Hello,

We service automated plant and build most of our own field equipment. Each year our technicians enter one combat event in the 3 lb class, and this time we want a wheeled lifter: a robot that gets under an opponent and raises it. We need one a year.

The class limit is 1,361 g, ready to fight. It must lift an opponent of 1.36 kg, with the lifting tip reaching at least 130 mm above the floor within one second. We want at least 1.5 m/s on the flat and enough charge for a three-minute match. It should push with the opponent still on board, and drive on if it lands on its back.

With the lifter lowered, it has to fit a carrying case 330 mm long, 210 mm wide and 50 mm high inside. The arena is indoors, with a hard floor, loose debris and opponents that ram and strike from every side.

The event requires a main switch that can be worked from outside without opening the robot, a light that shows when it is live, and wheels that stop when the radio signal is lost. We have a 2.4 GHz transmitter with three proportional channels. Between matches we must be able to change the battery in ten minutes with hand tools, and reach the wheels on one side without stripping the other.

This is a middle-priced machine. Spend where it gets hit, and buy standard items elsewhere. We have a general machine shop with welding, sheet work and an electronics bench, and regular suppliers for castings, mouldings, printed parts, cut profiles, heat treatment, coatings, springs and circuit boards.

Regards,
Workshop manager

**Design reasoning**

**What the fight asks for**

The hardest lift is with the arm level and the whole opponent near its tip. The hardest push is with that opponent still on board. Rams, side blows and landing upside down decide the structure. Two gearmotors, a servo, a battery and four wheels already take 361 g of the 1,361 g, so every other piece has to earn its mass.

**1. Let the robot lean on its wedges**

The load sits 126 mm from the arm's pivot, which puts it 111 mm ahead of the front axle. To keep the rear wheels down, the robot's centre of mass would have to lie 1.36 × 111 / 1.35 = 112 mm behind that axle, almost over the rear one. No sensible layout does that.

So the robot is allowed to rock forward onto two rigid wedges. Their lips are about 84 mm ahead of the front axle and 0.5 mm off the floor. The load then overhangs the lips by 27 mm, or 0.36 N m. The robot's own weight resists with at least 13.2 N × 84 mm = 1.1 N m.

**2. Drive four wheels with two motors**

Rear drive alone would lose its grip during a lift, because the rear wheels come off the floor. Four gearmotors would cure that, but two more weigh 164 g. Two belts and four pulleys weigh 14 g, so each side has one motor at the rear and a belt to the front.

- **Speed:** 860 rpm at 12 V becomes 795 rpm at 11.1 V. On 41.3 mm wheels that is 1.7 m/s unloaded.
- **Push:** with an assumed friction of 0.9, one side slips at 6.6 N × 0.9 × 20.65 mm = 0.12 N m, the motor's continuous rating. With both robots' weight on the wheels it slips at 0.25 N m. The 4 A current limit allows 0.36 × 4/5 = 0.29 N m.
- **Belt:** 0.29 N m on a 9.55 mm pitch radius pulls 30 N. Two 20-tooth pulleys 120 mm apart suit a standard 300 mm belt.

The rear hub sits on the motor's 4 mm shaft and also runs in a bush in the side rail, so a side blow does not hang on the gearbox alone. The front hub turns on bronze bushes on a shoulder screw, whose head sits in a pocket of the rail.

**3. Give the arm its own bearings**

Holding the opponent takes 1.36 × 9.81 × 0.126 = 1.7 N m. Raising it through 93 degrees in one second adds about 0.14 N m for acceleration and 0.04 N m for the arm's weight. That makes 1.9 N m, the servo's continuous rating and a third of its 5.7 N m stall.

A drive gearmotor would need another 16:1 reduction and a position sensor. Bolting the arm straight to the servo is lighter, but every side blow would reach the spline. The arm therefore turns on a 5 mm hardened dowel in two cheeks. A 20 mm horn drives it through a pin in a rubber bush.

The pin carries 5.7 / 0.020 = 285 N at stall. That would tilt the servo, so a buttress ties its front mounting post to the nearer cheek.

The arm is a 12 × 3 mm spring-steel bar on a 6 mm aluminium 7075 lever. At stall the tip gives 45 N. Over the 53 mm beyond the lever this makes 45 × 53 / 18 mm³, about 130 MPa. When lowered, the lever sits in a slot of the front wall with 0.5 mm a side. The slot takes side blows and its bottom is the down stop.

**4. Put hard metal in front and tough plastic round the sides**

The wedges are 2 mm wear steel at 450 HB. Aluminium of equal mass would be nearly 6 mm thick, with a softer lip that blunts sooner. Behind each wedge, a polyethylene block passes the blow to the front wall. The motor plates stand in that wall's grooves and in slots of the floor.

Side rails and rear wall are 12.7 mm polyethylene. They weigh as much per area as 4.5 mm aluminium, but are thick enough for screws in their edges. Floor and lid are 1.5 mm aluminium 6061 and close the box.

**5. Keep both faces drivable**

The wheels stand 4.8 mm above the lid. The highest other points are the front lid screws at 38.2 mm, against 41.3 mm for the wheels. The robot drives inverted with its arm lowered.

**6. Keep wires away from belts and motors**

The motors lie tail to tail with 14 mm between their cans. The battery lies behind them, and a gutter takes its leads through that gap above the motor tags. Printed bridges hold the floor wiring, and a duct leads the switch's wires between the belt's runs.

At the limit the current is 2 × 4 A for the wheels and 5.5 A for the servo, 13.5 A behind a 15 A fuse. The main switch follows the fuse and cuts everything. A key reaches it through a hole in the lid, and a lamp in the rear wall is wired behind it. The bought speed controller mixes two channels for steering and stops the wheels on signal loss. The third channel goes to the servo.

The pack has no protection circuit of its own, and the controller's low-voltage stop, at 9.9 V, stops only the wheels. In a robot left on, the servo and lamp could over-discharge the pack, which can then catch fire on the charger. The control board therefore has a transistor in the common return of all loads. A voltage monitor opens it when the pack stays under 9.6 V, or 3.2 V a cell, for two seconds, and holds it open until the main switch is turned off and on. The lamp is then dark although the switch is still on, and a fresh pack would start the robot at once, so the switch is turned off before every battery change, even when the lamp is dark. At 13.5 A the transistor's 2 milliohms make 13.5² × 0.002 = 0.36 W of heat, which the board's copper carries off. The two parts weigh 0.1 g. The monitor still draws about 0.02 mA, so the pack is taken out for storage.

**How one robot a year is made**

No piece justifies a mould or press tool.

- **Floor, lid, motor plates, lever:** laser-cut aluminium. Fitted holes are drilled or reamed afterwards.
- **Wedges and arm bar:** laser-cut steel with two bends each, which needs generous radii.
- **Rails, rear wall, wedge blocks:** milled polyethylene sheet, with edge pilots drilled in a jig.
- **Front wall, cradle, corner blocks, arm hub, tray, switch mount:** printed nylon powder, so pegs, bosses and wire guides cost no extra pieces.
- **Hubs and spacers:** turned aluminium.
- **Bought:** motors, servo, wheels, belts, pulleys, bushes, battery, radio, controller, switch, lamp and fasteners.

**Assembly and service**

1. Fit the standoffs and front wall to the floor.
2. Build each drive side on its motor plate and lower it in.
3. Add rails, rear wall and battery tray.
4. Build the lifter on the bench, tightening the servo's screws last so that it finds its place on the rubber bush. Lower it in.
5. Drive all 21 floor screws from below.
6. Fit the electronics, wedges, battery and lid.

Four screws free the lid, and then the battery lifts out. One wedge and one rail come off to free that side's wheels, belt and rear hub. On the left, the switch mount has to come out before the belt and hubs, and its plug is under the lid. The front hubs also need the lid off, so that their axle nuts can be held.

**Check against the brief**

- **Mass, 1,361 g:** estimated at 1,350 g. Only 11 g is spare, and the debris covers and screens and any clutch or idlers named below still have to fit into it; to be weighed. Any excess has to come out of the rails and rear wall, by larger pockets.
- **Lift 1.36 kg in one second:** enough torque by calculation. The level arm needs 1.9 N m with the load 10 mm behind the tip. At the very tip it needs 2.0 N m, briefly above the continuous rating but far below stall. The time and the printed cradle are to be tested.
- **Tip height, 130 mm:** met, 159 mm.
- **Speed, 1.5 m/s:** 1.7 m/s unloaded; rolling drag to be tested.
- **Push with an opponent:** the motors have the torque for short pushes; belt and grip to be tested.
- **Three-minute match:** met; even the full 13.5 A throughout would use 675 of 850 mAh.
- **Carrying case:** met, 297 × 186 × 41.3 mm.
- **Drive inverted:** met by clearance with the arm lowered. The arm does not turn the robot back over.
- **Switch, light, signal loss, three channels:** provided; signal loss to be tested.
- **Battery in ten minutes:** to be timed.
- **Access to one side:** met.
- **Rams and blows:** to be tested.
- **Loose debris:** not shown. The wheel notches are open to the belts, and the motor plates' windows and the arm's slot in the lid lead on to the electronics. The windows need covers and the slot a screen on each side below the lid, which aren't in the model yet, and the belts need a run among debris.
- **Cost:** not costed.

Three weak spots stay open. There is no slip clutch, so a blow from above or below on the raised arm turns the servo; either its gears are shown to bear that, or the horn gets a clutch. The belts have no tensioner; if they jump teeth at 30 N, each side needs an idler. The 0.5 mm lips can catch on a raised floor seam; the buyer has to be asked how high the arena's seams are, and the lips raised to suit.

Before release the low-voltage cut-off is to be tested with the servo and lamp left on.

design.py (build123d, millimetres) builds the pieces and their assembly, and ends with product, the parts list, where each made piece names the folder of its shop programs. Its other words: bodies: what moves as one, the first standing still; joins: how the copies of a body hold; joints: a tree, each at 0 in the pose drawn; stops: copies that meet at the end of a range; couples: gears, screws, belts and cables; rolls: how it runs on the floor; cables: drawn only; order: each copy with the way it comes from, and how far; show: about six seconds of the product at work; along: threaded on before the wire is fixed; yearly: how many are made in a year; spec: the ratings, loads, sizes and flows of such a product; drives: what moves each axis; tools: tool points with their payload. Part 1 of 3:

FILE: design.py
"""A 3 lb four-wheel combat robot with a lifting arm between two steel wedges.

x points to the robot's left, y to its rear, z up; the origin lies on the ground under the middle of the front axle.
"""

import math

from build123d import *


SIDES = (1, -1)  # left, right
ON, UNDER = (Align.CENTER, Align.CENTER, Align.MIN), (Align.CENTER, Align.CENTER, Align.MAX)

# ---- Screw holes
PILOT_3, PILOT_35, PILOT_22 = 2.3, 2.7, 1.7  # for thread-forming screws in plastic
CLEAR_M3, CLEAR_35 = 3.4, 4.0
SINK_3, SINK_35, SINK_M3 = 6.0, 7.0, 6.72  # 90 degree countersinks
SINK_3_HOLE, SINK_35_HOLE, SINK_M3_HOLE = 4.0, 4.4, 4.8  # wide, so that thin sheet keeps a land under the cone
BORE_M3, BORE_35, BORE_DEPTH = 6.5, 7.5, 3.2  # counterbores in the rails and the rear wall
PILOT_DEPTH, WALL_PILOT_DEPTH, BLOCK_PILOT_DEPTH = 11.5, 12.5, 10.5
INSERT_D, INSERT_L, INSERT_DEPTH, INSERT_SUNK = 4, 6, 8, 0.5  # M3 heat-set inserts for the lid; the rear ones lie below the sunk heads
PEG_D, PEG_L, BOSS_D, BOSS_H = 5, 1.3, 7, 13  # printed pieces stand in the floor on pegs, and take its screws in bosses
LEAD_IN = 0.4  # chamfer on bores that take a pin or spigot
SLIP, GAP = 0.3, 0.5  # play of a printed bore on its pin; room beside a printed or laser-cut face

# ---- Body
WIDTH = 184
RAIL_T = 12.7  # 1/2 in polyethylene sheet
RAIL_X = WIDTH / 2 - RAIL_T  # inner face
GROUND_GAP = 3
FLOOR_T, LID_T = 1.5, 1.5
FLOOR_TOP = GROUND_GAP + FLOOR_T
RAIL_H = 32
TOP = FLOOR_TOP + RAIL_H
LID_Z = TOP - LID_T
INNER_H = LID_Z - FLOOR_TOP
FRONT_Y, REAR_Y = -37.5, 165  # front edge of the lid; inner face of the rear wall
LID_X, LID_GAP = 83, 0.3
CHANNEL = 20  # in the top of the front wall, and the arm's slot in the lid

# ---- Wheels and drive
WHEEL_D, WHEEL_W, CORE_D, HEX = 41.3, 10.2, 33, 12.7
AXLE_Z = WHEEL_D / 2
WHEELBASE = 120
PLATE_X, PLATE_T = 55, 3  # inner face of a motor plate
PLATE_OUT = PLATE_X + PLATE_T
HUB_X, HUB_L = PLATE_OUT + 0.5, 19
PITCH, PULLEY_TEETH, BELT_W = 3, 20, 4  # HTD 3M
PULLEY_W, PULLEY_BORE, PULLEY_FLANGE_D, PULLEY_FLANGE_T = 5.8, 12, 22, 0.6  # one flange; the wheel is the other, so the belt slides on
WHEEL_X = HUB_X + PULLEY_W
HUB_SEAT_D, HUB_HEX, HUB_CORNER_D, HUB_END_D = PULLEY_BORE + 0.03, HEX - 0.15, 14.4, 12
CLIP_GROOVE_D, CLIP_GROOVE_W = 11.5, 1.1  # DIN 471 12 x 1
HUB_GROOVE = PULLEY_W + WHEEL_W + 0.2
HUB_CHAMFER, SET_SCREW_AT, HUB_BORE_L = 0.4, 8.5, 13.5
RAIL_BUSH, PIVOT_BUSH = (6, 8, 6, 12), (5, 7, 5, 11)  # flanged plastic bushes: shaft, seat, length, flange
FLANGE_T, BUSH_PLAY = 1, 0.05  # their flange; their bore over its nominal size once pressed in
JOURNAL_D, JOURNAL_L = RAIL_BUSH[0] - 0.02, RAIL_X - FLANGE_T + RAIL_BUSH[2] - HUB_X - HUB_L  # the rear hub runs in the rail
MOTOR_D, CAN_D, GEARBOX_L, MOTOR_L, MOTOR_HOLES, MOTOR_BOSS_D = 25, 24.4, 19, 48, 17, 7  # 25 mm gearmotor
SHAFT_D, SHAFT_L, SHAFT_FLAT, TERMINAL_Y, TERMINAL_L = 4, 15, 3.5, 8, 4
AXLE_D, AXLE_L, AXLE_HEAD_D, AXLE_HEAD_H = 4, 20, 7, 3  # shoulder screw
BUSH_D, BUSH_L, BUSH_PROUD, BUSH_CHAMFER, HUB_RELIEF_D = 8, 4, 0.35, 0.3, 6  # the bushes' ends take the thrust
BUSH_OVERSIZE = 0.02  # sintered bushes are sold so much over their H7 seat
SPACER_YS = (49, 81)
SPACER_D, SPACER_THREAD, SPACER_CHAMFER = 6, 8, 0.3
SPACER_L = RAIL_X - PLATE_OUT
NOTCH_X, NOTCH_L = 59.5, 43  # wheel notches in the lid
FLOOR_NOTCH_X, FLOOR_NOTCH_L = 62.5, 30  # open to the edge, so that a wheel slides off its hub
TAB_L, TAB_YS = 12, (0, WHEELBASE)  # the motor plates stand in the floor on tabs, which take the blows on the wedges

# ---- Wedges: the sizes hold for the outer face of the sheet
WEDGE_T = 2
LIP_Y, LIP_Z, LIP_LAND, WEDGE_TOP = -84, 0.5, 0.3, 38
LIP_INNER_X, TOP_INNER_X, LIP_CORNER_X, WEDGE_X, WEDGE_END_Y = 16, 11, 57, 90, 2
FRONT_SLOPE, CORNER_SLOPE, CORNER_TURN = 40, 50, 42
WEDGE_RADII = (20, 7)  # inside: the sweep round the corner; the fold to the side flange, 3.5 thicknesses for wear steel
WEDGE_SCREW_X, WEDGE_SCREW_Z = 36, 22
FLANGE_SCREWS = ((-5, 31), (-7, 11))
REBATE_X, REBATE_END_Y = WEDGE_X - WEDGE_T, 4  # the flange is let into the rail
RAIL_NOSE_YS = (-38, -5.5)  # at the bottom and at the top

# ---- Walls and blocks
FRONT_WALL_T, FRONT_WALL_X = 10, 61
FRONT_WALL_Y = FRONT_Y + FRONT_WALL_T / 2
FRONT_SCREW_XS, FRONT_PEG_X = (9, 47), 28  # the lid's screw stands over the outer one
FRONT_POCKETS, FRONT_POCKET_DEPTH = (((13, 32), (7, 32.5)), ((40, 52), (18.5, 25))), 7.5  # along x and z
CHANNEL_Z, GUIDE_PLAY, GUIDE_LEAD_IN = 30, 0.5, 1.5  # below the channel a slot guides the lever
GROOVE_W, GROOVE_DEPTH = PLATE_T + 0.4, 4  # for the motor plate's front end
RIB, RIB_H = 2, 22  # two ribs keep each wedge block upright
BLOCK_T, BLOCK_NOSE_Y, BLOCK_SCREW_Y = 10, -68, -43  # wedge blocks
MID_Z = FLOOR_TOP + INNER_H / 2
CORNER_Y, CORNER_L = 158, 10  # corner blocks
CORNER_RAIL_Z, CORNER_PLATE_Z, CORNER_LID_X = 12, 22, 74
CORNER_STEP, CORNER_PEG_D, CORNER_PEG_L = (11, 8), 4, 2.5  # its peg enters the motor plate
RAIL_POCKETS, POCKET_DEPTH, POCKET_Z, POCKET_R = ((8, 42), (55, 75), (88, 111), (129, 143)), 8, (9, 31), 4
RAIL_MID_X = RAIL_X + RAIL_T / 2
RAIL_FLOOR_SCREWS = (((RAIL_X + REBATE_X) / 2, -21), (RAIL_MID_X, SPACER_YS[0]), (RAIL_MID_X, 149))
REAR_SCREW_ZS, REAR_FLOOR_XS, REAR_REBATE = (20, 30), (-70, 0, 70), 1.5  # the rails end in rebates of the rear wall
REAR_POCKETS, REAR_POCKET_DEPTH = ((-65, -5), (5, 65)), 7
LAMP_X, LAMP_Z, LAMP_D, LAMP_L, LAMP_LEADS = 47.5, 23, 8, 18, 1.6  # 8 mm panel lamp in the rear wall
LAMP_HOLE_D, LAMP_WELL_D, LAMP_WELL_DEPTH, LAMP_NUT_T = 8.2, 12, 3, 2  # its lens lies below the wall's face
LAMP_PANEL = RAIL_T - REAR_POCKET_DEPTH - LAMP_WELL_DEPTH
FLOOR_NOSE = ((REBATE_X - 0.5, -40), (56, -69))
NOSE_WINDOW = ((44, -42), (77, -42), (54, -63), (44, -63))  # lightens the floor under each wedge
SIDE_WINDOWS = (((82, 89), (19, 43)), ((82, 89), (55, 101)), ((6, 64), (168, 174.5)))  # and under the rails and the rear wall; along x and y
CRADLE_WINDOW = ((-7, 16), (6, 24))  # and under the arm's cradle

# ---- Lifter; u runs rearward and v upward from the pivot
PIVOT_Y, PIVOT_Z = 15, 24.5
LIFT_RANGE, STOP_ANGLE = (-3, 90), 93
BAR_W, BAR_T, BAR_V = 12, 3, 13
BAR_R = 4 * BAR_T  # the tightest bend in spring steel
BAR_ROOT_U, BAR_KNEE_U, BAR_DROP, BAR_FOOT = -15, -80, 25.5, 40
BAR_DROP_ANGLE, BAR_FOOT_ANGLE, BAR_BEVEL, BAR_LAND = 52, 10, 25, 0.8
BAR_SCREW_US, BAR_THREAD = (-29, -61), 8
LEVER_T, LEVER_BACK, LEVER_BELLY = 6, 5, 8  # thickness; its back and its underside from the pivot
LEVER_TAIL, LEVER_STEP_U, LEVER_NOSE_U, LEVER_NOSE_DROP = 15, -10, -72, 11
ARM_HUB_D, ARM_HUB_END_X, ARM_FLANGE_D, ARM_FLANGE_X, ARM_FLANGE_T = 16, 17, 21, -13, 6
PIVOT_D, PIVOT_L, PIVOT_BORE, PIN_SCREW_L = PIVOT_BUSH[0], 35, 5.02, 5  # a hardened dowel, held in the lever by a set screw
END_PLAY, CHEEK_T, CHEEK_R, CHEEK_SLOPE = 0.3, 5, 6.5, 30  # the cradle's two cheeks carry the pivot
CHEEK_XS = (ARM_HUB_END_X + END_PLAY + FLANGE_T, -LEVER_T / 2 - END_PLAY - FLANGE_T)  # inner faces, left and right
CHEEK_BORE = PIVOT_BUSH[1] - 0.03  # reamed through both cheeks in line, for a press fit
HUB_OPEN_ANGLE = 70  # the hub is open so far up its back, where it passes the right cheek
HORN_REACH, HORN_T, HORN_BOSS_D, HORN_TIP_D = 20, 4, 12, 7
HORN_SLEEVE_D, HORN_SLEEVE_L = 6, 15  # the horn's drive pin: a steel sleeve on a class 12.9 screw, tightened to 1.8 N m
CUSHION_D, CUSHION_L, CUSHION_SEAT_D = 10, 8, 9.8  # rubber bush between that pin and the lever; it takes up the servo's offset
HORN_X = CHEEK_XS[1] - CHEEK_T - GAP  # its outer face
SERVO_L, SERVO_W, SERVO_UP, SERVO_DOWN, SERVO_AXIS = 40.4, 20, 10, 26.7, 10.1  # standard-size servo
EAR_L, EAR_T, EAR_HOLES, EAR_HOLE_D = 54.5, 2.5, (49.5, 10), 4.4
COLLAR_D, COLLAR_H, SPLINE_D, SPLINE_H, SPLINE_TEETH, HORN_FLOOR = 13, 1.6, 5.9, 3.8, 25, 2.5
SPLINE_TOP = SERVO_UP + COLLAR_H + SPLINE_H
EAR_X = HORN_X - HORN_FLOOR - SPLINE_TOP
SERVO_MID_U = SERVO_L / 2 - SERVO_AXIS
EAR_SCREWS = [(SERVO_MID_U + a * EAR_HOLES[0] / 2, b * EAR_HOLES[1] / 2) for a in SIDES for b in SIDES]
CRADLE_T, CRADLE_L, CRADLE_BASE_T, SHIELD_U, SHIELD_T = 7.5, 59, 2, 18.5, 1.6
CRADLE_X = EAR_X + EAR_T  # the face that the servo's ears lie on
CRADLE_BOSSES, CRADLE_PEGS = [(11, s * 15.5) for s in SIDES], ((-13, 0), (CHEEK_XS[0] + CHEEK_T / 2, 0))
CRADLE_SCREWS = [(CRADLE_X + CRADLE_T / 2, u) for u, v in EAR_SCREWS[::2]] + CRADLE_BOSSES
CRADLE_WEB, CRADLE_ARCH, CRADLE_POCKET = (2.5, 9), ((21, 29), 7), ((-9, 18), (-18, -12.5), 5)  # front web; way for the signal leads; lightening
BUTTRESS_W, BUTTRESS_PROUD, BUTTRESS_V, BUTTRESS_R = 13, 2, -7, 2  # braces the servo's front post against the right cheek, under the horn
STOP_TOP_V, KEY_WAY_D = -9, 5  # the block that the lever's tail meets; the key's way to the pin's set screw
OPENING = ((10, 2), (21, 2), (21, 24), (10, 32), (-10, 32), (-17, 24), (-21, 5), (-14.5, -7), (-10, -12))
PATCH = ((21, 24), (10, 41), (10, 62), (-10, 62), (-10, 44), (-13, 42), (-17, 24), (-7.5, 24), (-7.5, 32), (7.5, 32), (7.5, 24))
PATCH_T = 0.5

# ---- Electrics
SWITCH_X, SWITCH_Y, KEY_HOLE_D = 69, 60, 4
SWITCH_W, SWITCH_H, SWITCH_HOLES, SWITCH_TAB = 12.7, 6.4, ((3.8, 4.2), (3.8, -4.2)), (4, 2.5)
SWITCH_Z = AXLE_Z - SWITCH_H / 2  # its wires pass midway between the belt's runs
SWITCH_SCREW_L, SLEEVE_D, MOUNT_T, MOUNT_WEB_T, MOUNT_BOSS = 4, 9, 6, 2, (5.5, 1.5)
DUCT, DUCT_WALL, DUCT_PROUD = (10.8, 5.8), 1.2, 1.5  # lines the motor plate's window, and passes the switch's plug
SWITCH_LOOP, SWITCH_LOOP_X = 15, PLATE_X - 3  # slack in the switch's wires, so that its plug can be pulled: width and outer end
BATTERY, PAD_T = (74, 24, 22), 6  # three cells, 850 mAh, between two pads of soft foam
BATTERY_Z = MID_Z - BATTERY[2] / 2
TRAY_BAY, TRAY_WALL, TRAY_NOTCH = (75, 25), 1.8, ((-5, 10.5), 13.5)  # its walls carry the lid; notches for leads and fingers
TRAY_X, TRAY_Y = [size / 2 + TRAY_WALL for size in TRAY_BAY]
BATTERY_Y = REAR_Y - GAP - TRAY_Y
TRAY_FOOT, TRAY_FOOT_T, TRAY_SCREW_Y = (7.5, 18), 2, BATTERY_Y - 9
TRAY_SCREW_X = TRAY_X + BOSS_D / 2 - GAP
HOLSTER, HOLSTER_WALL, HOLSTER_H = (6.4, 12.8), 1.5, 7  # the balance plug is parked here
HOLSTER_AT = (-TRAY_X - HOLSTER[0] / 2, BATTERY_Y + 5)
GUTTER_W, GUTTER_WALL, GUTTER_Z, GUTTER_R, GUTTER_END_Y = 3, 1.2, 27.5, 7.5, 110  # leads the pack's wires over the motors' tags
GUTTER_Y = BATTERY_Y - TRAY_Y - GUTTER_W / 2
LEAD_D, MOTOR_WIRE_D, POWER_WIRE_D, BALANCE_WIRE_D = 1.3, 1.8, 2.3, 1.1
CLAMP_L, CLAMP_T, CLAMP_WALL = 4, 3.2, 2.5  # bridges that hold leads on the floor
MOTOR_CLAMP_Y, MOTOR_LANES, LAMP_LANES, SERVO_CLAMP_U, SERVO_LANES = 103, (2.1, 4.1), (48.8, 50.2), 15, (-48.5, -46.5, -43)  # the x of each lead
RECEIVER, RECEIVER_AT, AERIAL, TAPE_T = (21, 40, 10), (40, 6), (9, 23), 1
CHANNEL_PITCH, CHANNEL_PIN, CHANNEL_PLUG = 2.54, 0.64, (2.4, 14, 7.6)  # servo plugs: three pins a channel
CONTROLLER, CONTROLLER_COVER, CONTROLLER_AT = (30, 42, 3.5), (18, 40, 10), (-38, 81)  # speed controller
MOTOR_SOCKETS = {1: (10, 5.5), -1: (10, 14.5)}  # on the controller, for the left and the right motor
BOARD, BOARD_AT, BOARD_T, BOARD_R = (48, 42), (9, 64), 1.6, 2
BOARD_HOLES, BOARD_HOLE_D = [(a * 20, b * 17) for a in SIDES for b in SIDES], 3.2
BOARD_SCREWS = [(BOARD_AT[0] + x, BOARD_AT[1] + y) for x, y in BOARD_HOLES]
STANDOFF_D, STANDOFF_L = 4.2, 6
BOARD_Z = GROUND_GAP + STANDOFF_L
BOARD_TOP = BOARD_Z + BOARD_T
SOCKETS = {"battery": (-2, 8, 0), "switch": (11, SWITCH_Y - BOARD_AT[1], -90), "controller": (-18.5, 6.6, 90), "servo": (-18.5, -6.6, 90),
           "lamp": (11.5, 17, 0)}  # middle of the pins on the board and turn
FUSE_AT, FUSE_HOLDER, FUSE_LEGS = (-2.5, -0.5), (16, 6.7, 7.4), (9.92, 3.4, 1.78)  # legs: their two pitches and the hole in the board
FUSE, FUSE_BLADE, FUSE_PITCH = (10.9, 3.8, 8.8), (2.8, 0.8, 7), 8.1  # mini blade fuse
# Low-voltage cut-off: each part's body, and its legs' count a side, pitch, width and reach
TRANSISTOR, TRANSISTOR_AT = ((4.9, 5.8, 1), (4, 1.27, 0.4, 6.15)), (2, -13)
MONITOR, MONITOR_AT = ((2.9, 1.6, 1.1), (4, 0.65, 0.3, 2.8)), (9, -13)
XT30, XT30_SETBACK, XT30_GRIP = (10.2, 9, 5.2), 4, 7
XT30_LEGS = (2, 5, 1.9)  # count, pitch, hole in the board
PLUG_GRIP = 0.04  # the contacts aren't drawn, so a plug is this much wider than its socket
# JST sockets: width, depth, height, height with the plug, legs
VH2, VH3 = (7.9, 8, 9.4, 16.5, (2, 3.96, 1.7)), (11.8, 8, 9.4, 16.5, (3, 3.96, 1.7))
XH4, PH2 = (12.4, 5.8, 7, 9.8, (4, 2.5, 0.95)), (5.9, 4.5, 6, 8, (2, 2, 0.75))
JST, JST_FLOOR = {"controller": VH3, "servo": VH3, "lamp": PH2}, 1.5  # three poles, so that no motor's plug fits a supply

FLOOR_SCREWS = ([(s * x, y) for s in SIDES for x, y in RAIL_FLOOR_SCREWS]
                + [(x, REAR_Y + RAIL_T / 2) for x in REAR_FLOOR_XS]
                + [(s * x, FRONT_WALL_Y) for s in SIDES for x in FRONT_SCREW_XS]
                + [(s * WEDGE_SCREW_X, BLOCK_SCREW_Y) for s in SIDES]
                + [(x, PIVOT_Y + u) for x, u in CRADLE_SCREWS]
                + [(s * TRAY_SCREW_X, TRAY_SCREW_Y) for s in SIDES])
FLOOR_PEGS = [(s * x, y) for s in SIDES for x, y in ((FRONT_PEG_X, FRONT_WALL_Y), (TRAY_SCREW_X, BATTERY_Y))] + [(x, PIVOT_Y + u) for x, u in CRADLE_PEGS]


def sin(degrees):
    return math.sin(math.radians(degrees))


def cos(degrees):
    return math.cos(math.radians(degrees))


def tan(degrees):
    return math.tan(math.radians(degrees))


def facing(point, way):
    """A place whose z axis points that way: out of a hole, or toward a screw's head."""
    return Plane(origin=point, z_dir=way).location


def span(low, high):
    """Middle and length of a stretch."""
    return (low + high) / 2, abs(high - low)


def pin(d, length, lead_in=LEAD_IN):
    """Hangs from z = 0, with a lead-in at its end."""
    with BuildPart() as shape:
        Cylinder(d / 2, length, align=UNDER)
        chamfer(shape.edges().sort_by(Axis.Z)[0], lead_in)
    return shape.part


def lead_tunnel(lanes, d):
    """Middle and size of the way under a bridge, for leads that lie side by side."""
    x, width = span(lanes[0], lanes[-1])
    return x, (width + d + 2 * SLIP, CLAMP_L, d)


# ---------------------------------------------------------------- Body


def floor_outline():
    edge, wheel = WIDTH / 2, FLOOR_NOTCH_L / 2
    half = [(edge, REAR_Y + RAIL_T), (edge, WHEELBASE + wheel), (FLOOR_NOTCH_X, WHEELBASE + wheel), (FLOOR_NOTCH_X, WHEELBASE - wheel), (edge, WHEELBASE - wheel)]
    half += [(edge, wheel), (FLOOR_NOTCH_X, wheel), (FLOOR_NOTCH_X, -wheel), (FLOOR_NOSE[0][0], -wheel), *FLOOR_NOSE]
    with BuildSketch() as outline:
        Polygon(*[(-x, y) for x, y in half], *half[::-1], align=None)
        fillet(outline.vertices(), 1.5)
        for s in SIDES:
            Polygon(*[(s * x, y) for x, y in NOSE_WINDOW[::-s]], align=None, mode=Mode.SUBTRACT)
            fillet(outline.vertices(Select.LAST), 2)
        for xs, ys in (*SIDE_WINDOWS, *[((-xs[1], -xs[0]), ys) for xs, ys in SIDE_WINDOWS], CRADLE_WINDOW):
            (x, width), (y, length) = span(*xs), span(*ys)
            with Locations((x, y)):
                RectangleRounded(width, length, 2, mode=Mode.SUBTRACT)
        with Locations(*[(s * (PLATE_X + PLATE_T / 2), y) for s in SIDES for y in TAB_YS]):
            Rectangle(PLATE_T + SLIP, TAB_L + SLIP, mode=Mode.SUBTRACT)
        with Locations(*FLOOR_PEGS):
            Circle((PEG_D + SLIP) / 2, mode=Mode.SUBTRACT)
    return outline.sketch


def make_floor_plate():
    outline = floor_outline()
    with BuildPart() as plate:
        extrude(outline, amount=FLOOR_T)
        with Locations(*[facing((x, y, 0), (0, 0, -1)) for x, y in FLOOR_SCREWS]):
            CounterSinkHole(SINK_3_HOLE / 2, SINK_3 / 2, counter_sink_angle=90)
        with Locations(*BOARD_SCREWS):
            Hole(STANDOFF_D / 2)  # for clinch standoffs
    return plate.part


def lid_outline():
    corner_x = LIP_CORNER_X - 1
    notch_y = -NOTCH_L / 2
    half = [(CHANNEL / 2, FRONT_Y), (corner_x, FRONT_Y), (corner_x + (notch_y - 2 - FRONT_Y) / tan(CORNER_TURN), notch_y - 2)]
    half += [(half[-1][0], notch_y), (NOTCH_X, notch_y), (NOTCH_X, -notch_y), (LID_X, -notch_y)]
    half += [(LID_X, WHEELBASE + notch_y), (NOTCH_X, WHEELBASE + notch_y), (NOTCH_X, WHEELBASE - notch_y), (LID_X, WHEELBASE - notch_y), (LID_X, REAR_Y - LID_GAP)]
    with BuildSketch() as outline:
        Polygon(*half, *[(-x, y) for x, y in half[::-1]], *OPENING[::-1], align=None)
        fillet(outline.vertices(), 0.8)
        with Locations((SWITCH_X, SWITCH_Y)):
            Circle(KEY_HOLE_D / 2, mode=Mode.SUBTRACT)  # the key reaches the main switch here
        with Locations(*[(s * FRONT_SCREW_XS[1], FRONT_WALL_Y) for s in SIDES]):
            Circle(CLEAR_M3 / 2, mode=Mode.SUBTRACT)
    return outline.sketch


def make_lid():
    outline = lid_outline()
    with BuildPart() as lid:
        extrude(outline, amount=LID_T)
        with Locations(*[(s * CORNER_LID_X, CORNER_Y, LID_T) for s in SIDES]):
            CounterSinkHole(SINK_M3_HOLE / 2, SINK_M3 / 2, counter_sink_angle=90)  # flush rear screws
    return lid.part


def make_patch():
    with BuildPart() as patch:
        with BuildSketch():
            Polygon(*PATCH, align=None)
        extrude(amount=PATCH_T)
    return patch.part


RAIL_END_Y = REAR_Y + REAR_REBATE
RAIL_PROFILE = ((RAIL_NOSE_YS[0], FLOOR_TOP), (RAIL_END_Y, FLOOR_TOP), (RAIL_END_Y, TOP), (RAIL_NOSE_YS[1], TOP), (RAIL_NOSE_YS[0], FLOOR_TOP + 3))
LID_REBATE_W = LID_X + LID_GAP - RAIL_X
AXLE_SEATS = ((0, AXLE_HEAD_D + 0.2, PLATE_OUT + AXLE_L + AXLE_HEAD_H + GAP - RAIL_X),  # y, diameter and depth: steadies the front axle's head
              (WHEELBASE, RAIL_BUSH[1] - 0.05, RAIL_BUSH[2]))  # a press fit for the rear hub's bush


def make_left_rail():
    """Its inner face lies on x = 0."""
    with BuildPart() as rail:
        with BuildSketch(Plane.YZ):
            Polygon(*RAIL_PROFILE, align=None)
        extrude(amount=RAIL_T)
        with Locations((0, 0, LID_Z)):  # rebate for the lid
            Box(2 * LID_REBATE_W, 3 * REAR_Y, RAIL_H, align=ON, mode=Mode.SUBTRACT)
        with Locations((REBATE_X - RAIL_X, REBATE_END_Y, 0)):  # rebate for the wedge's flange
            Box(RAIL_T, REAR_Y, 2 * TOP, align=(Align.MIN, Align.MAX, Align.MIN), mode=Mode.SUBTRACT)
        with BuildSketch(Plane.YZ):  # lightening pockets
            for y, length in (span(*ends) for ends in RAIL_POCKETS):
                with Locations((y, span(*POCKET_Z)[0])):
                    RectangleRounded(length, span(*POCKET_Z)[1], POCKET_R)
        extrude(amount=POCKET_DEPTH, mode=Mode.SUBTRACT)
        for y, d, depth in AXLE_SEATS:
            with Locations(facing((0, y, AXLE_Z), (-1, 0, 0))):
                Hole(d / 2, depth)
            chamfer(rail.edges(Select.LAST).filter_by(GeomType.CIRCLE).sort_by(Axis.X)[0], LEAD_IN)
        with Locations(*[facing((RAIL_T, y, AXLE_Z), (1, 0, 0)) for y in SPACER_YS]):
            CounterBoreHole(CLEAR_M3 / 2, BORE_M3 / 2, BORE_DEPTH)
        with Locations(facing((RAIL_T, CORNER_Y, CORNER_RAIL_Z), (1, 0, 0))):
            CounterBoreHole(CLEAR_35 / 2, BORE_35 / 2, BORE_DEPTH)
        with Locations(*[facing((RAIL_T, y, z), (1, 0, 0)) for y, z in FLANGE_SCREWS]):
            Hole(PILOT_35 / 2)
        with Locations(*[facing((x - RAIL_X, y, FLOOR_TOP), (0, 0, -1)) for x, y in RAIL_FLOOR_SCREWS]):
            Hole(PILOT_3 / 2, PILOT_DEPTH)
        with Locations(*[facing((RAIL_T / 2, RAIL_END_Y, z), (0, 1, 0)) for z in REAR_SCREW_ZS]):
            Hole(PILOT_35 / 2, WALL_PILOT_DEPTH)
    return rail.part


def make_right_rail():
    return mirror(make_left_rail(), Plane.YZ)


REAR_SHOULDER_X = RAIL_X - SLIP / 2


def make_rear_wall():
    """Its inner face lies on y = 0."""
    with BuildPart() as wall:
        with Locations((0, RAIL_T / 2, FLOOR_TOP)):
            Box(WIDTH, RAIL_T, RAIL_H, align=ON)
        with Locations(*[(s * (REAR_SHOULDER_X + RAIL_T), 0, FLOOR_TOP) for s in SIDES]):  # rebates for the rails
            Box(2 * RAIL_T, 2 * REAR_REBATE, RAIL_H, align=ON, mode=Mode.SUBTRACT)
        with BuildSketch(Plane.XZ):  # lightening pockets
            for x, length in (span(*ends) for ends in REAR_POCKETS):
                with Locations((x, span(*POCKET_Z)[0])):
                    RectangleRounded(length, span(*POCKET_Z)[1], POCKET_R)
        extrude(amount=-REAR_POCKET_DEPTH, mode=Mode.SUBTRACT)
        with Locations(*[facing((s * RAIL_MID_X, RAIL_T, z), (0, 1, 0)) for s in SIDES for z in REAR_SCREW_ZS]):
            CounterBoreHole(CLEAR_35 / 2, BORE_35 / 2, BORE_DEPTH)
        with Locations(facing((LAMP_X, RAIL_T, LAMP_Z), (0, 1, 0))):
            CounterBoreHole(LAMP_HOLE_D / 2, LAMP_WELL_D / 2, LAMP_WELL_DEPTH)  # for an 8 mm panel lamp
        with Locations(*[facing((x, RAIL_T / 2, FLOOR_TOP), (0, 0, -1)) for x in REAR_FLOOR_XS]):
            Hole(PILOT_3 / 2, PILOT_DEPTH)
    return wall.part


def make_front_wall():
    """Its slot guides the lowered lever and is its down stop; its rear face lies on y = 0."""
    guide, rest, middle = LEVER_T / 2 + GUIDE_PLAY, PIVOT_Z - LEVER_BELLY, -FRONT_WALL_T / 2
    half = [(FRONT_WALL_X, FLOOR_TOP), (FRONT_WALL_X, LID_Z), (CHANNEL / 2, LID_Z), (CHANNEL / 2, CHANNEL_Z), (guide + GUIDE_LEAD_IN, CHANNEL_Z), (guide, CHANNEL_Z - GUIDE_LEAD_IN), (guide, rest)]
    groove = [(GROOVE_W / 2, FLOOR_TOP), (GROOVE_W / 2, LID_Z - 4 * LEAD_IN), (GROOVE_W / 2 + LEAD_IN, LID_Z)]
    peg = pin(PEG_D, PEG_L)
    with BuildPart() as wall:
        with BuildSketch(Plane.XZ):
            Polygon(*half, *[(-x, z) for x, z in half[::-1]], align=None)
        extrude(amount=FRONT_WALL_T)
        with BuildSketch(Plane.XZ):
            with Locations(*[(s * (PLATE_X + PLATE_T / 2), 0) for s in SIDES]):
                Polygon(*groove, *[(-x, z) for x, z in groove[::-1]], align=None)
        extrude(amount=GROOVE_DEPTH, mode=Mode.SUBTRACT)
        with BuildSketch(Plane.XZ):  # lightening pockets
            for (x, width), (z, height) in ((span(*xs), span(*zs)) for xs, zs in FRONT_POCKETS):
                with Locations(*[(s * x, z) for s in SIDES]):
                    RectangleRounded(width, height, 2)
        extrude(amount=FRONT_POCKET_DEPTH, mode=Mode.SUBTRACT)
        with Locations(*[(s * WEDGE_SCREW_X + k * (BLOCK_T + SLIP + RIB) / 2, -FRONT_WALL_T - RIB / 2, FLOOR_TOP) for s in SIDES for k in SIDES]):
            Box(RIB, RIB, RIB_H, align=ON)
        chamfer(wall.edges().filter_by(Axis.Z).group_by(Axis.Y)[0], LEAD_IN)
        with Locations(*[(s * FRONT_PEG_X, middle, FLOOR_TOP) for s in SIDES]):
            add(peg)
        with Locations(*[facing((s * WEDGE_SCREW_X, 0, MID_Z), (0, 1, 0)) for s in SIDES]):
            Hole(CLEAR_35 / 2)
        with Locations(*[facing((s * x, middle, FLOOR_TOP), (0, 0, -1)) for s in SIDES for x in FRONT_SCREW_XS]):
            CounterSinkHole(PILOT_3 / 2, PILOT_3 / 2 + LEAD_IN, PILOT_DEPTH, 90)
        with Locations(*[(s * FRONT_SCREW_XS[1], middle, LID_Z) for s in SIDES]):
            Hole(INSERT_D / 2, INSERT_DEPTH)
    return wall.part


FRONT_NORMAL = Vector(0, -sin(FRONT_SLOPE), cos(FRONT_SLOPE))


def wedge_face_y(z, under=0):
    """Where the wedge's front facet, or a plane that far under it, passes a height."""
    return LIP_Y + (z - LIP_Z) / tan(FRONT_SLOPE) + under / sin(FRONT_SLOPE)


WEDGE_SCREW = Vector(0, wedge_face_y(WEDGE_SCREW_Z), WEDGE_SCREW_Z)
BLOCK_NOSE_Z = LIP_Z + (BLOCK_NOSE_Y - wedge_face_y(LIP_Z, WEDGE_T)) * tan(FRONT_SLOPE)
BLOCK_PROFILE = ((BLOCK_NOSE_Y, FLOOR_TOP), (FRONT_Y, FLOOR_TOP), (FRONT_Y, LID_Z), (wedge_face_y(LID_Z, WEDGE_T), LID_Z), (BLOCK_NOSE_Y, BLOCK_NOSE_Z))


def make_wedge_block():
    with BuildPart() as block:
        with BuildSketch(Plane.YZ):
            Polygon(*BLOCK_PROFILE, align=None)
        extrude(amount=BLOCK_T / 2, both=True)
        with Locations(facing(WEDGE_SCREW - FRONT_NORMAL * WEDGE_T, FRONT_NORMAL), facing((0, FRONT_Y, MID_Z), (0, 1, 0))):
            Hole(PILOT_35 / 2, BLOCK_PILOT_DEPTH)
        with Locations(facing((0, BLOCK_SCREW_Y, FLOOR_TOP), (0, 0, -1))):
            Hole(PILOT_3 / 2, PILOT_DEPTH)
    return block.part


def make_corner_block():
    """Ties rail, motor plate and lid together; the face toward the motor plate lies on x = 0."""
    peg = pin(CORNER_PEG_D, CORNER_PEG_L)
    with BuildPart() as block:
        with Locations((SPACER_L / 2, 0, FLOOR_TOP)):
            Box(SPACER_L, CORNER_L, INNER_H, align=ON)
        with Locations((CORNER_STEP[0] / 2, 0, LID_Z)):
            Box(CORNER_STEP[0], CORNER_L, CORNER_STEP[1], align=UNDER, mode=Mode.SUBTRACT)
        with Locations(facing((0, 0, CORNER_PLATE_Z), (-1, 0, 0)), facing((SPACER_L, 0, CORNER_RAIL_Z), (1, 0, 0))):
            CounterSinkHole(PILOT_35 / 2, PILOT_35 / 2 + LEAD_IN, PILOT_DEPTH, 90)
        with Locations(facing((0, 0, CORNER_RAIL_Z), (1, 0, 0))):
            add(peg)
        with Locations((CORNER_LID_X - PLATE_OUT, 0, LID_Z)):
            Hole(INSERT_D / 2, INSERT_DEPTH)
    return block.part


# ---------------------------------------------------------------- Wedges


def wedge_bends(steps=4):
    """Each bend of the left wedge as lines across the sheet: (outward normal, lower end, upper end)."""
    corner = Vector(sin(CORNER_SLOPE) * sin(CORNER_TURN), -sin(CORNER_SLOPE) * cos(CORNER_TURN), cos(CORNER_SLOPE))
    normals = (FRONT_NORMAL, corner, Vector(1, 0, 0))
    lip_corners = (Vector(LIP_CORNER_X, LIP_Y, LIP_Z), Vector(WEDGE_X, LIP_Y + (WEDGE_X - LIP_CORNER_X) * tan(CORNER_TURN), LIP_Z))
    bends = []
    for a, b, point, inside in zip(normals, normals[1:], lip_corners, WEDGE_RADII):
        radius, along = inside + WEDGE_T, a.cross(b).normalized()
        centre = point - (a + b) * (radius / (1 + a.dot(b)))
        lines = []
        for k in range(steps + 1):
            normal = a.rotate(Axis((0, 0, 0), along), a.get_angle(b) * k / steps)
            on = centre + normal * radius
            lines.append((normal, *[on + along * ((z - on.Z) / along.Z) for z in (LIP_Z + LIP_LAND, WEDGE_TOP)]))
        bends.append(lines)
    return bends


WEDGE_INNER_EDGE = [Vector(x, wedge_face_y(z), z) for x, z in ((LIP_INNER_X, LIP_Z + LIP_LAND), (TOP_INNER_X, WEDGE_TOP))]
WEDGE_REAR_EDGE = [Vector(WEDGE_X, WEDGE_END_Y, z) for z in (GROUND_GAP - 1, WEDGE_TOP)]


def make_left_wedge():
    sweep_lines, fold_lines = wedge_bends()
    facets = ((FRONT_NORMAL, WEDGE_INNER_EDGE, sweep_lines[0][1:]), (fold_lines[0][0], sweep_lines[-1][1:], fold_lines[0][1:]), (fold_lines[-1][0], fold_lines[-1][1:], WEDGE_REAR_EDGE))
    with BuildPart() as wedge:
        for normal, start, end in facets:  # front facet, corner facet, side flange
            extrude(Face(Wire.make_polygon([*start, *end[::-1]])), amount=WEDGE_T, dir=-normal)
        for lines in (sweep_lines, fold_lines):
            loft([Face(Wire.make_polygon([low, high, high - normal * WEDGE_T, low - normal * WEDGE_T])) for normal, low, high in lines])
        split(bisect_by=Plane.XY.offset(LIP_Z))  # the lip is ground level from below
        with Locations(facing(WEDGE_SCREW + Vector(WEDGE_SCREW_X, 0, 0), FRONT_NORMAL)):
            CounterSinkHole(SINK_35_HOLE / 2, SINK_35 / 2, 2 * WEDGE_T, 90)
        with Locations(*[facing((WEDGE_X, y, z), (1, 0, 0)) for y, z in FLANGE_SCREWS]):
            Hole(CLEAR_35 / 2, 2 * WEDGE_T)
    return wedge.part


def make_right_wedge():
    return mirror(make_left_wedge(), Plane.YZ)


# ---------------------------------------------------------------- Drive

PLATE_FRONT_Y = FRONT_Y + FRONT_WALL_T - GROOVE_DEPTH + SLIP
PLATE_WINDOWS, PLATE_WINDOW_Z = ((-25, -7), (7, 44), (53, 76), (86, 105), (135, 152)), (9, 30.5)  # the middle one passes the switch mount's duct
MOTOR_PILOT_D = MOTOR_BOSS_D + 0.1


def motor_plate_outline():
    y, length = span(PLATE_FRONT_Y, REAR_Y - GAP)
    z, height = span(*PLATE_WINDOW_Z)
    with BuildSketch() as outline:
        with Locations((y, MID_Z)):
            RectangleRounded(length, INNER_H, 1.5)
        with Locations(*[(y, FLOOR_TOP - PEG_L / 2) for y in TAB_YS]):
            Rectangle(TAB_L, PEG_L)
        chamfer(outline.vertices().group_by(Axis.Y)[0], LEAD_IN)
        for y, length in (span(*ends) for ends in PLATE_WINDOWS):
            with Locations((y, z)):
                RectangleRounded(length, height, POCKET_R, mode=Mode.SUBTRACT)
        with Locations(*[(y, AXLE_Z) for y in SPACER_YS]):
            Circle(CLEAR_M3 / 2, mode=Mode.SUBTRACT)
        with Locations((CORNER_Y, CORNER_PLATE_Z)):
            Circle(CLEAR_35 / 2, mode=Mode.SUBTRACT)
        with Locations((CORNER_Y, CORNER_RAIL_Z)):
            Circle((CORNER_PEG_D + SLIP) / 2, mode=Mode.SUBTRACT)
    return outline.sketch


def make_left_motor_plate():
    """Its inner face lies on x = 0."""
    outline = Plane.YZ * motor_plate_outline()
    with BuildPart() as plate:
        extrude(outline, amount=PLATE_T, dir=(1, 0, 0))
        with Locations(facing((PLATE_T, 0, AXLE_Z), (1, 0, 0))):
            Hole(3 / 2)  # reamed for the front axle's M3 end; its shoulder needs the whole face
        with Locations(facing((0, WHEELBASE, AXLE_Z), (-1, 0, 0))):
            CounterSinkHole(MOTOR_PILOT_D / 2, MOTOR_PILOT_D / 2 + LEAD_IN, counter_sink_angle=90)  # 25 mm gearmotor face: boss 7, two M3 holes 17 apart
        with Locations(*[facing((PLATE_T, WHEELBASE + s * MOTOR_HOLES / 2, AXLE_Z), (1, 0, 0)) for s in SIDES]):
            CounterSinkHole(CLEAR_M3 / 2, SINK_M3 / 2, counter_sink_angle=90)
    return plate.part


def make_right_motor_plate():
    return mirror(make_left_motor_plate(), Plane.YZ)


def make_spacer():
    with BuildPart() as spacer:
        Cylinder(SPACER_D / 2, SPACER_L, align=ON)
        chamfer(spacer.edges().filter_by(GeomType.CIRCLE), SPACER_CHAMFER)
        Hole(2.5 / 2)
        with Locations(facing((0, 0, 0), (0, 0, -1)), (0, 0, SPACER_L)):
            Hole(3 / 2, SPACER_THREAD)  # M3
    return spacer.part


def hub_blank():
    """From the inner end: the pulley's knurled seat, a 1/2 in hexagon for the wheel, and a DIN 471 groove."""
    seat, corner, groove, end, c = HUB_SEAT_D / 2, HUB_CORNER_D / 2, CLIP_GROOVE_D / 2, HUB_END_D / 2, HUB_CHAMFER
    with BuildPart() as hub:
        with BuildSketch(Plane.XZ):
            Polygon((0, 0), (seat - c, 0), (seat, c), (seat, PULLEY_W), (corner, PULLEY_W), (corner, HUB_GROOVE - c), (corner - c, HUB_GROOVE), (groove, HUB_GROOVE),
                    (groove, HUB_GROOVE + CLIP_GROOVE_W), (end, HUB_GROOVE + CLIP_GROOVE_W), (end, HUB_L - c), (end - c, HUB_L), (0, HUB_L), align=None)
        revolve(axis=Axis.Z)
        with BuildSketch():
            RegularPolygon(HUB_HEX / 2, 6, major_radius=False, rotation=30)
        extrude(amount=HUB_L, mode=Mode.INTERSECT)
    return hub.part


HUB_DRILL_D, HUB_DRILL_L = SHAFT_D - 0.2, HUB_BORE_L + 0.6


def make_rear_hub():
    """The gearmotor's shaft carries its inner end, a journal in the rail its outer end."""
    blank, journal = hub_blank(), pin(JOURNAL_D, JOURNAL_L, HUB_CHAMFER)
    bore, drill, c = SHAFT_D / 2, HUB_DRILL_D / 2, HUB_CHAMFER
    with BuildPart() as hub:
        add(blank)
        with Locations(facing((0, 0, HUB_L), (0, 0, -1))):
            add(journal)
        with BuildSketch(Plane.XZ):  # 4 H7 for the gearmotor's shaft
            Polygon((0, 0), (bore + c, 0), (bore, c), (bore, HUB_BORE_L), (drill, HUB_BORE_L), (drill, HUB_DRILL_L), (0, HUB_DRILL_L + drill / tan(59)), align=None)
        revolve(axis=Axis.Z, mode=Mode.SUBTRACT)
        with Locations(facing((HUB_HEX / 2, 0, SET_SCREW_AT), (1, 0, 0))):
            Hole(3 / 2, HUB_HEX / 2)  # M3 set screw
    return hub.part


def make_front_hub():
    blank = hub_blank()
    with BuildPart() as hub:
        add(blank)
        Hole(HUB_RELIEF_D / 2)
        with Locations(facing((0, 0, 0), (0, 0, -1)), (0, 0, HUB_L)):
            CounterSinkHole(BUSH_D / 2, BUSH_D / 2 + BUSH_CHAMFER, BUSH_L - BUSH_PROUD, 90)  # 8 H7 for the bushes
    return hub.part


def make_wheel_tread():
    with BuildPart() as tread:
        Cylinder(WHEEL_D / 2, WHEEL_W, align=ON)
        fillet(tread.edges().filter_by(GeomType.CIRCLE), 1.2)
        Hole(CORE_D / 2)
    return tread.part


def make_wheel_core():
    with BuildPart() as core:
        Cylinder(CORE_D / 2, WHEEL_W, align=ON)
        with BuildSketch(Plane.XY, Plane.XY.offset(WHEEL_W - 3.5)):  # six pockets in each face
            Circle(CORE_D / 2 - 2)
            Circle(10, mode=Mode.SUBTRACT)
            with PolarLocations(0, 3):
                Rectangle(CORE_D, 2, mode=Mode.SUBTRACT)
        extrude(amount=3.5, mode=Mode.SUBTRACT)
        with BuildSketch():
            RegularPolygon(HEX / 2, 6, major_radius=False, rotation=30)
        extrude(amount=WHEEL_W, mode=Mode.SUBTRACT)
    return core.part


PITCH_R, BELT_BACK, BELT_LAND = PULLEY_TEETH * PITCH / (2 * math.pi), 0.8, 0.38
BELT_TOOTH = ((0.35, 1.15), (0.65, 0.94), (0.88, 0.55), (1.1, 0))  # half a tooth: along the belt, depth under the land
BELT_TEETH = 2 * WHEELBASE // PITCH + PULLEY_TEETH


def make_pulley():
    tip, depth = PITCH_R - BELT_LAND, 1.28
    with BuildSketch() as groove:
        Polygon((0.3, 1.05), (-depth, 0.92), (-depth, -0.92), (0.3, -1.05), align=None)
        fillet(groove.vertices().sort_by(Axis.X)[:2], 0.88)
    with BuildPart() as pulley:
        with BuildSketch():
            Circle(tip)
            with PolarLocations(tip, PULLEY_TEETH, 180 / PULLEY_TEETH):
                add(groove.sketch, mode=Mode.SUBTRACT)
        extrude(amount=PULLEY_W)
        Cylinder(PULLEY_FLANGE_D / 2, PULLEY_FLANGE_T, align=ON)
        Hole(PULLEY_BORE / 2)
    return pulley.part


def belt_point(along, out):
    """The point that far along the belt from the top of the front pulley, and that far outside its pitch line."""
    half = WHEELBASE + math.pi * PITCH_R
    if along >= half:
        x, y = belt_point(along - half, out)
        return WHEELBASE - x, -y
    turn = max(along - WHEELBASE, 0) / PITCH_R
    return min(along, WHEELBASE) + (PITCH_R + out) * math.sin(turn), (PITCH_R + out) * math.cos(turn)


def make_belt():
    tooth = [(-u, depth) for u, depth in BELT_TOOTH[::-1]] + list(BELT_TOOTH)
    inside = Wire.make_polygon([belt_point((k + 0.5) * PITCH + u, -BELT_LAND - depth) for k in range(BELT_TEETH) for u, depth in tooth])
    with BuildSketch() as back:
        SlotCenterPoint((WHEELBASE / 2, 0), (WHEELBASE, 0), 2 * (PITCH_R + BELT_BACK))
    with BuildPart() as belt:
        extrude(Face(back.wire(), [inside]), amount=BELT_W, dir=(0, 0, 1))
    return belt.part


def make_gearbox():
    with BuildPart() as box:
        Cylinder(MOTOR_D / 2, GEARBOX_L, align=UNDER)
        chamfer(box.edges().filter_by(GeomType.CIRCLE), 0.4)
        Cylinder(MOTOR_BOSS_D / 2, 2.5, align=ON)
        with Locations((MOTOR_HOLES / 2, 0), (-MOTOR_HOLES / 2, 0)):
            Hole(3 / 2, 6)
        Hole(SHAFT_D / 2 + 0.05, 6)
    return box.part


def make_motor():
    with BuildPart() as motor:
        with Locations((0, 0, -GEARBOX_L)):
            Cylinder(CAN_D / 2, MOTOR_L - GEARBOX_L, align=UNDER)
        fillet(motor.edges().group_by(Axis.Z)[0], 0.8)
        with Locations((0, 0, -MOTOR_L)):
            Cylinder(3, 1.5, align=UNDER)  # rear bearing
            with Locations((TERMINAL_Y, 0), (-TERMINAL_Y, 0)):
                Box(0.5, 2, TERMINAL_L, align=UNDER)
    return motor.part


def make_motor_shaft():
    with BuildPart() as shaft:
        with Locations((0, 0, -6)):
            Cylinder(SHAFT_D / 2 - 0.005, SHAFT_L + 6, align=ON)
        chamfer(shaft.edges().group_by(Axis.Z)[-1], 0.4)
        with Locations((SHAFT_FLAT, 0, SHAFT_L)):
            Box(SHAFT_D, SHAFT_D, 10, align=UNDER, mode=Mode.SUBTRACT)
    return shaft.part


def make_front_axle():
    with BuildPart() as axle:
        with Locations((0, 0, AXLE_L)):
            Cylinder(AXLE_HEAD_D / 2, AXLE_HEAD_H, align=ON)
        chamfer(axle.edges().group_by(Axis.Z)[-1], 0.3)
        Cylinder(AXLE_D / 2 - 0.015, AXLE_L, align=ON)
        Cylinder(3 / 2, 7, align=UNDER)
        chamfer(axle.edges().group_by(Axis.Z)[0], 0.3)
        with BuildSketch(Plane.XY.offset(AXLE_L + AXLE_HEAD_H)):
            RegularPolygon(1, 6, major_radius=False)
        extrude(amount=-1.5, mode=Mode.SUBTRACT)
    return axle.part


def make_wheel_bush():
    with BuildPart() as bush:
        Cylinder((BUSH_D + BUSH_OVERSIZE) / 2, BUSH_L, align=ON)
        Hole(AXLE_D / 2 + 0.01)
        chamfer(bush.edges().filter_by(GeomType.CIRCLE), 0.2)
    return bush.part


def make_flanged_bush(size):
    """The underside of its flange lies on z = 0."""
    shaft, seat, length, flange = size
    body = pin(seat, length - FLANGE_T)
    with BuildPart() as bush:
        add(body)
        Cylinder(flange / 2, FLANGE_T, align=ON)
        with Locations((0, 0, FLANGE_T)):
            CounterSinkHole((shaft + BUSH_PLAY) / 2, shaft / 2 + BUSH_CHAMFER, counter_sink_angle=90)
    return bush.part


def make_circlip():
    inner, lug, band, gap = CLIP_GROOVE_D / 2, 3.3, 1.8, 3.3
    with BuildPart() as ring:
        with BuildSketch():
            with Locations((0, 0.2 * band)):
                Circle(inner + 0.8 * band)
            with Locations((0, -0.6 * inner)):
                Rectangle(3 * gap, inner + lug, align=(Align.CENTER, Align.MAX))
            Circle(inner + lug, mode=Mode.INTERSECT)
            Circle(inner, mode=Mode.SUBTRACT)
            Rectangle(gap, inner + 2 * lug, align=(Align.CENTER, Align.MAX), mode=Mode.SUBTRACT)
            with Locations((-gap, -6.6), (gap, -6.6)):
                Circle(0.85, mode=Mode.SUBTRACT)  # for the pliers
        extrude(amount=1)
    return ring.part


# ---------------------------------------------------------------- Lifter: the arm's pieces have their origin on the pivot

BAR_KNEE = Vector(BAR_KNEE_U, BAR_V)
BAR_HEEL = BAR_KNEE - Vector(cos(BAR_DROP_ANGLE), sin(BAR_DROP_ANGLE)) * BAR_DROP
BAR_ALONG, BAR_DOWN = -Vector(cos(BAR_FOOT_ANGLE), sin(BAR_FOOT_ANGLE)), Vector(sin(BAR_FOOT_ANGLE), -cos(BAR_FOOT_ANGLE))
BAR_TIP = BAR_HEEL + BAR_ALONG * BAR_FOOT
LEVER_TOP = BAR_V - BAR_T
BELLY_SLOPE = -LIFT_RANGE[0]  # the lever's underside lies level on its down stop


def belly_v(u):
    return -LEVER_BELLY / cos(BELLY_SLOPE) - u * tan(BELLY_SLOPE)


def stop_u(v):
    """Where the lever's underside passes a height when the arm is at its upper stop."""
    lean = STOP_ANGLE + BELLY_SLOPE - 90
    return -LEVER_BELLY / cos(lean) + v * tan(lean)


def make_arm_bar():
    knee_under = BAR_KNEE + Vector(tan(BAR_DROP_ANGLE / 2), -1) * BAR_T
    heel_under = BAR_HEEL + (BAR_DOWN - BAR_ALONG * tan((BAR_DROP_ANGLE - BAR_FOOT_ANGLE) / 2)) * BAR_T
    bevel = BAR_T - BAR_LAND
    with BuildPart() as bar:
        with BuildSketch(Plane.YZ) as side:
            Polygon((BAR_ROOT_U, BAR_V), BAR_KNEE, BAR_HEEL, BAR_TIP - BAR_ALONG * (bevel / tan(BAR_BEVEL)), BAR_TIP + BAR_DOWN * bevel,
                    BAR_TIP + BAR_DOWN * BAR_T, heel_under, knee_under, (BAR_ROOT_U, LEVER_TOP), align=None)
            for corner, radius in ((BAR_KNEE, BAR_R + BAR_T), (knee_under, BAR_R), (BAR_HEEL, BAR_R), (heel_under, BAR_R + BAR_T)):
                fillet(side.vertices().sort_by_distance(corner)[0], radius)
        extrude(amount=BAR_W / 2, both=True)
        with Locations(*[(0, u, BAR_V) for u in BAR_SCREW_US]):
            CounterSinkHole(CLEAR_M3 / 2, SINK_M3 / 2, 2 * BAR_T, 90)
    return bar.part


def lever_outline():
    nose = LEVER_NOSE_U - LEVER_NOSE_DROP / tan(BAR_DROP_ANGLE)
    with BuildSketch() as outline:
        Polygon((LEVER_TAIL, belly_v(LEVER_TAIL)), (LEVER_TAIL, LEVER_BACK), (LEVER_STEP_U, LEVER_BACK), (BAR_ROOT_U, LEVER_TOP), (LEVER_NOSE_U, LEVER_TOP),
                (nose, LEVER_TOP - LEVER_NOSE_DROP), (nose, belly_v(nose)), align=None)
        fillet(outline.vertices(), 2)
    return outline.sketch


def make_arm_lever():
    outline = Plane.YZ * lever_outline()
    with BuildPart() as lever:
        extrude(outline, amount=LEVER_T / 2, dir=(1, 0, 0), both=True)
        for u, d in ((0, PIVOT_BORE), (-HORN_REACH, CUSHION_SEAT_D)):  # a slip fit for the 5 m6 pivot pin; the cushion's seat
            with Locations(facing((LEVER_T / 2, u, 0), (1, 0, 0))):
                CounterSinkHole(d / 2, d / 2 + LEAD_IN, counter_sink_angle=90)
        Cylinder(3 / 2, 2 * LEVER_BELLY, align=UNDER, mode=Mode.SUBTRACT)  # M3 set screw
        with Locations(*[(0, u, LEVER_TOP) for u in BAR_SCREW_US]):
            Hole(2.5 / 2)
            Hole(3 / 2, BAR_THREAD)  # M3
    return lever.part

def make_arm_hub():
    """Spaces the lever from the left bush, and roofs the right cheek and the horn's boss; it carries no torque."""
    slot_x, slot_v, cheek_end = (LEVER_T + SLIP) / 2, LEVER_BACK + SLIP / 2, HORN_X + SLIP / 2
    from_right = (Align.MIN, Align.CENTER, Align.MAX)
    with BuildPart() as hub:
        with BuildSketch(Plane.YZ.offset(ARM_FLANGE_X)):
            Circle(ARM_HUB_D / 2)
        extrude(amount=ARM_HUB_END_X - ARM_FLANGE_X)
        chamfer(hub.edges().group_by(Axis.X)[-1], 0.8)
        with BuildSketch(Plane.YZ.offset(ARM_FLANGE_X)):
            Circle(ARM_FLANGE_D / 2)
        extrude(amount=ARM_FLANGE_T)
        with Locations((0, 0, slot_v)):  # it straddles the lever from above
            Box(2 * slot_x, ARM_FLANGE_D, ARM_FLANGE_D, align=UNDER, mode=Mode.SUBTRACT)
        with BuildSketch(Plane.YZ.offset(ARM_FLANGE_X)):  # right of the lever it is an arch
            Circle(CHEEK_R + GAP)
            Rectangle(2 * ARM_FLANGE_D, ARM_FLANGE_D, align=(Align.CENTER, Align.MAX))
        extrude(amount=-slot_x - ARM_FLANGE_X, mode=Mode.SUBTRACT)
        with BuildSketch(Plane.YZ.offset(cheek_end)):
            Polygon((0, 0), (ARM_FLANGE_D, 0), (ARM_FLANGE_D * cos(HUB_OPEN_ANGLE), ARM_FLANGE_D * sin(HUB_OPEN_ANGLE)), align=None)
        extrude(amount=-slot_x - cheek_end, mode=Mode.SUBTRACT)
        with Locations((ARM_FLANGE_X, -ARM_FLANGE_D / 2, slot_v)):  # room for the horn's arm
            Box(HORN_X + GAP - ARM_FLANGE_X, ARM_FLANGE_D, ARM_FLANGE_D, align=from_right, mode=Mode.SUBTRACT)
        with Locations(facing((ARM_HUB_END_X, 0, 0), (1, 0, 0))):
            CounterSinkHole((PIVOT_D + SLIP) / 2, (PIVOT_D + SLIP) / 2 + LEAD_IN, ARM_HUB_END_X, 90)
    return hub.part


def make_sleeve(d, bore, length, edge):
    with BuildPart() as sleeve:
        Cylinder(d / 2, length, align=ON)
        chamfer(sleeve.edges().filter_by(GeomType.CIRCLE), edge)
        Hole(bore / 2)
    return sleeve.part


def make_pivot_pin():
    with BuildPart() as dowel:
        Cylinder(PIVOT_D / 2, PIVOT_L, align=ON)
        chamfer(dowel.edges().filter_by(GeomType.CIRCLE), 0.5)
    return dowel.part


FLOOR_V = FLOOR_TOP - PIVOT_Z


def make_servo_cradle():
    """The servo's wall and both cheeks of the pivot on one base, with a buttress for the horn's thrust, the arm's upper stop, a shield against debris, and a bridge over the servo's leads."""
    front, top, end_x, inner_x = SERVO_MID_U - CRADLE_L / 2, SERVO_W / 2, CHEEK_XS[0] + CHEEK_T, CRADLE_X + CRADLE_T
    lowest = (Align.MIN, Align.MIN, Align.MIN)
    peg, (tunnel_x, tunnel) = pin(PEG_D, PEG_L), lead_tunnel((SERVO_LANES[0], SERVO_LANES[-1] + LEAD_D), MOTOR_WIRE_D)
    with BuildPart() as cradle:
        with Locations((CRADLE_X, front, FLOOR_V)):
            Box(CRADLE_T, CRADLE_L, top - FLOOR_V, align=lowest)
            Box(end_x - CRADLE_X, SHIELD_U - front, CRADLE_BASE_T, align=lowest)
            Box(end_x - CRADLE_X, *CRADLE_WEB, align=lowest)
        with BuildSketch(Plane.XZ.offset(SERVO_AXIS + GAP / 2)) as buttress:
            knee = (inner_x + BUTTRESS_PROUD, BUTTRESS_V)
            Polygon((CRADLE_X, FLOOR_V), (CHEEK_XS[1], FLOOR_V), (CHEEK_XS[1], BUTTRESS_V), knee, (knee[0], top), (CRADLE_X, top), align=None)
            fillet(buttress.vertices().sort_by_distance(knee)[0], BUTTRESS_R)
        extrude(amount=BUTTRESS_W)
        with Locations((CRADLE_X, SERVO_MID_U, -top - GAP / 2)):  # window for a standard servo's case
            Box(3 * CRADLE_T, SERVO_L + GAP, 2 * SERVO_W, align=ON, mode=Mode.SUBTRACT)
        chamfer([e for e in cradle.edges().filter_by(Axis.X).group_by(Axis.Z)[-1] if abs(e.center().Y - SERVO_MID_U) < SERVO_L / 2 + 1], 0.8)
        with Locations((inner_x + GAP, SHIELD_U, FLOOR_V)):
            Box(end_x - inner_x - GAP, SHIELD_T, top - FLOOR_V, align=lowest)
        with BuildSketch(Plane.YZ.offset(CHEEK_XS[0]), Plane.YZ.offset(CHEEK_XS[1] - CHEEK_T)):
            Circle(CHEEK_R)
            Polygon((front, FLOOR_V), (SHIELD_U, FLOOR_V), (SHIELD_U, -SHIELD_U * tan(CHEEK_SLOPE)), (0, 0), (front, front * tan(CHEEK_SLOPE)), align=None)
        extrude(amount=CHEEK_T)
        with BuildSketch(Plane.YZ):
            Polygon((front, FLOOR_V), (stop_u(FLOOR_V), FLOOR_V), (stop_u(STOP_TOP_V), STOP_TOP_V), (front, STOP_TOP_V), align=None)
        extrude(amount=-CHEEK_XS[1], both=True)
        with Locations(*[(x, u, FLOOR_V) for x, u in CRADLE_BOSSES]):
            Cylinder(BOSS_D / 2, BOSS_H, align=ON)
        with Locations(*[(x, u, FLOOR_V) for x, u in CRADLE_PEGS]):
            add(peg)
        with Locations((CRADLE_X, SERVO_CLAMP_U, FLOOR_V)):
            Box(CRADLE_X - tunnel_x + tunnel[0] / 2 + CLAMP_WALL, CLAMP_L, CLAMP_T, align=(Align.MAX, Align.CENTER, Align.MIN))
        with Locations((tunnel_x, SERVO_CLAMP_U, FLOOR_V)):
            Box(*tunnel, align=ON, mode=Mode.SUBTRACT)
        with Locations((CRADLE_X, CRADLE_ARCH[0][0], FLOOR_V)):
            Box(CRADLE_T, span(*CRADLE_ARCH[0])[1], CRADLE_ARCH[1], align=lowest, mode=Mode.SUBTRACT)
        with BuildSketch(Plane.YZ.offset(CRADLE_X)):
            (u, length), (v, height) = span(*CRADLE_POCKET[0]), span(*CRADLE_POCKET[1])
            with Locations((u, v)):
                RectangleRounded(length, height, 2)
        extrude(amount=CRADLE_POCKET[2], mode=Mode.SUBTRACT)
        with Locations(*[facing((x, 0, 0), (-s, 0, 0)) for s, x in zip(SIDES, CHEEK_XS)]):
            CounterSinkHole(CHEEK_BORE / 2, CHEEK_BORE / 2 + LEAD_IN, CHEEK_T, 90)
        with Locations((0, 0, FLOOR_V)):
            Hole(KEY_WAY_D / 2, CRADLE_BASE_T)
        with Locations(*[facing((CRADLE_X, u, v), (-1, 0, 0)) for u, v in EAR_SCREWS]):
            CounterSinkHole(PILOT_35 / 2, PILOT_35 / 2 + LEAD_IN, CRADLE_T + GAP, 90)
        with Locations(*[facing((x, u, FLOOR_V), (0, 0, -1)) for x, u in CRADLE_SCREWS]):
            CounterSinkHole(PILOT_3 / 2, PILOT_3 / 2 + LEAD_IN, PILOT_DEPTH, 90)
    return cradle.part
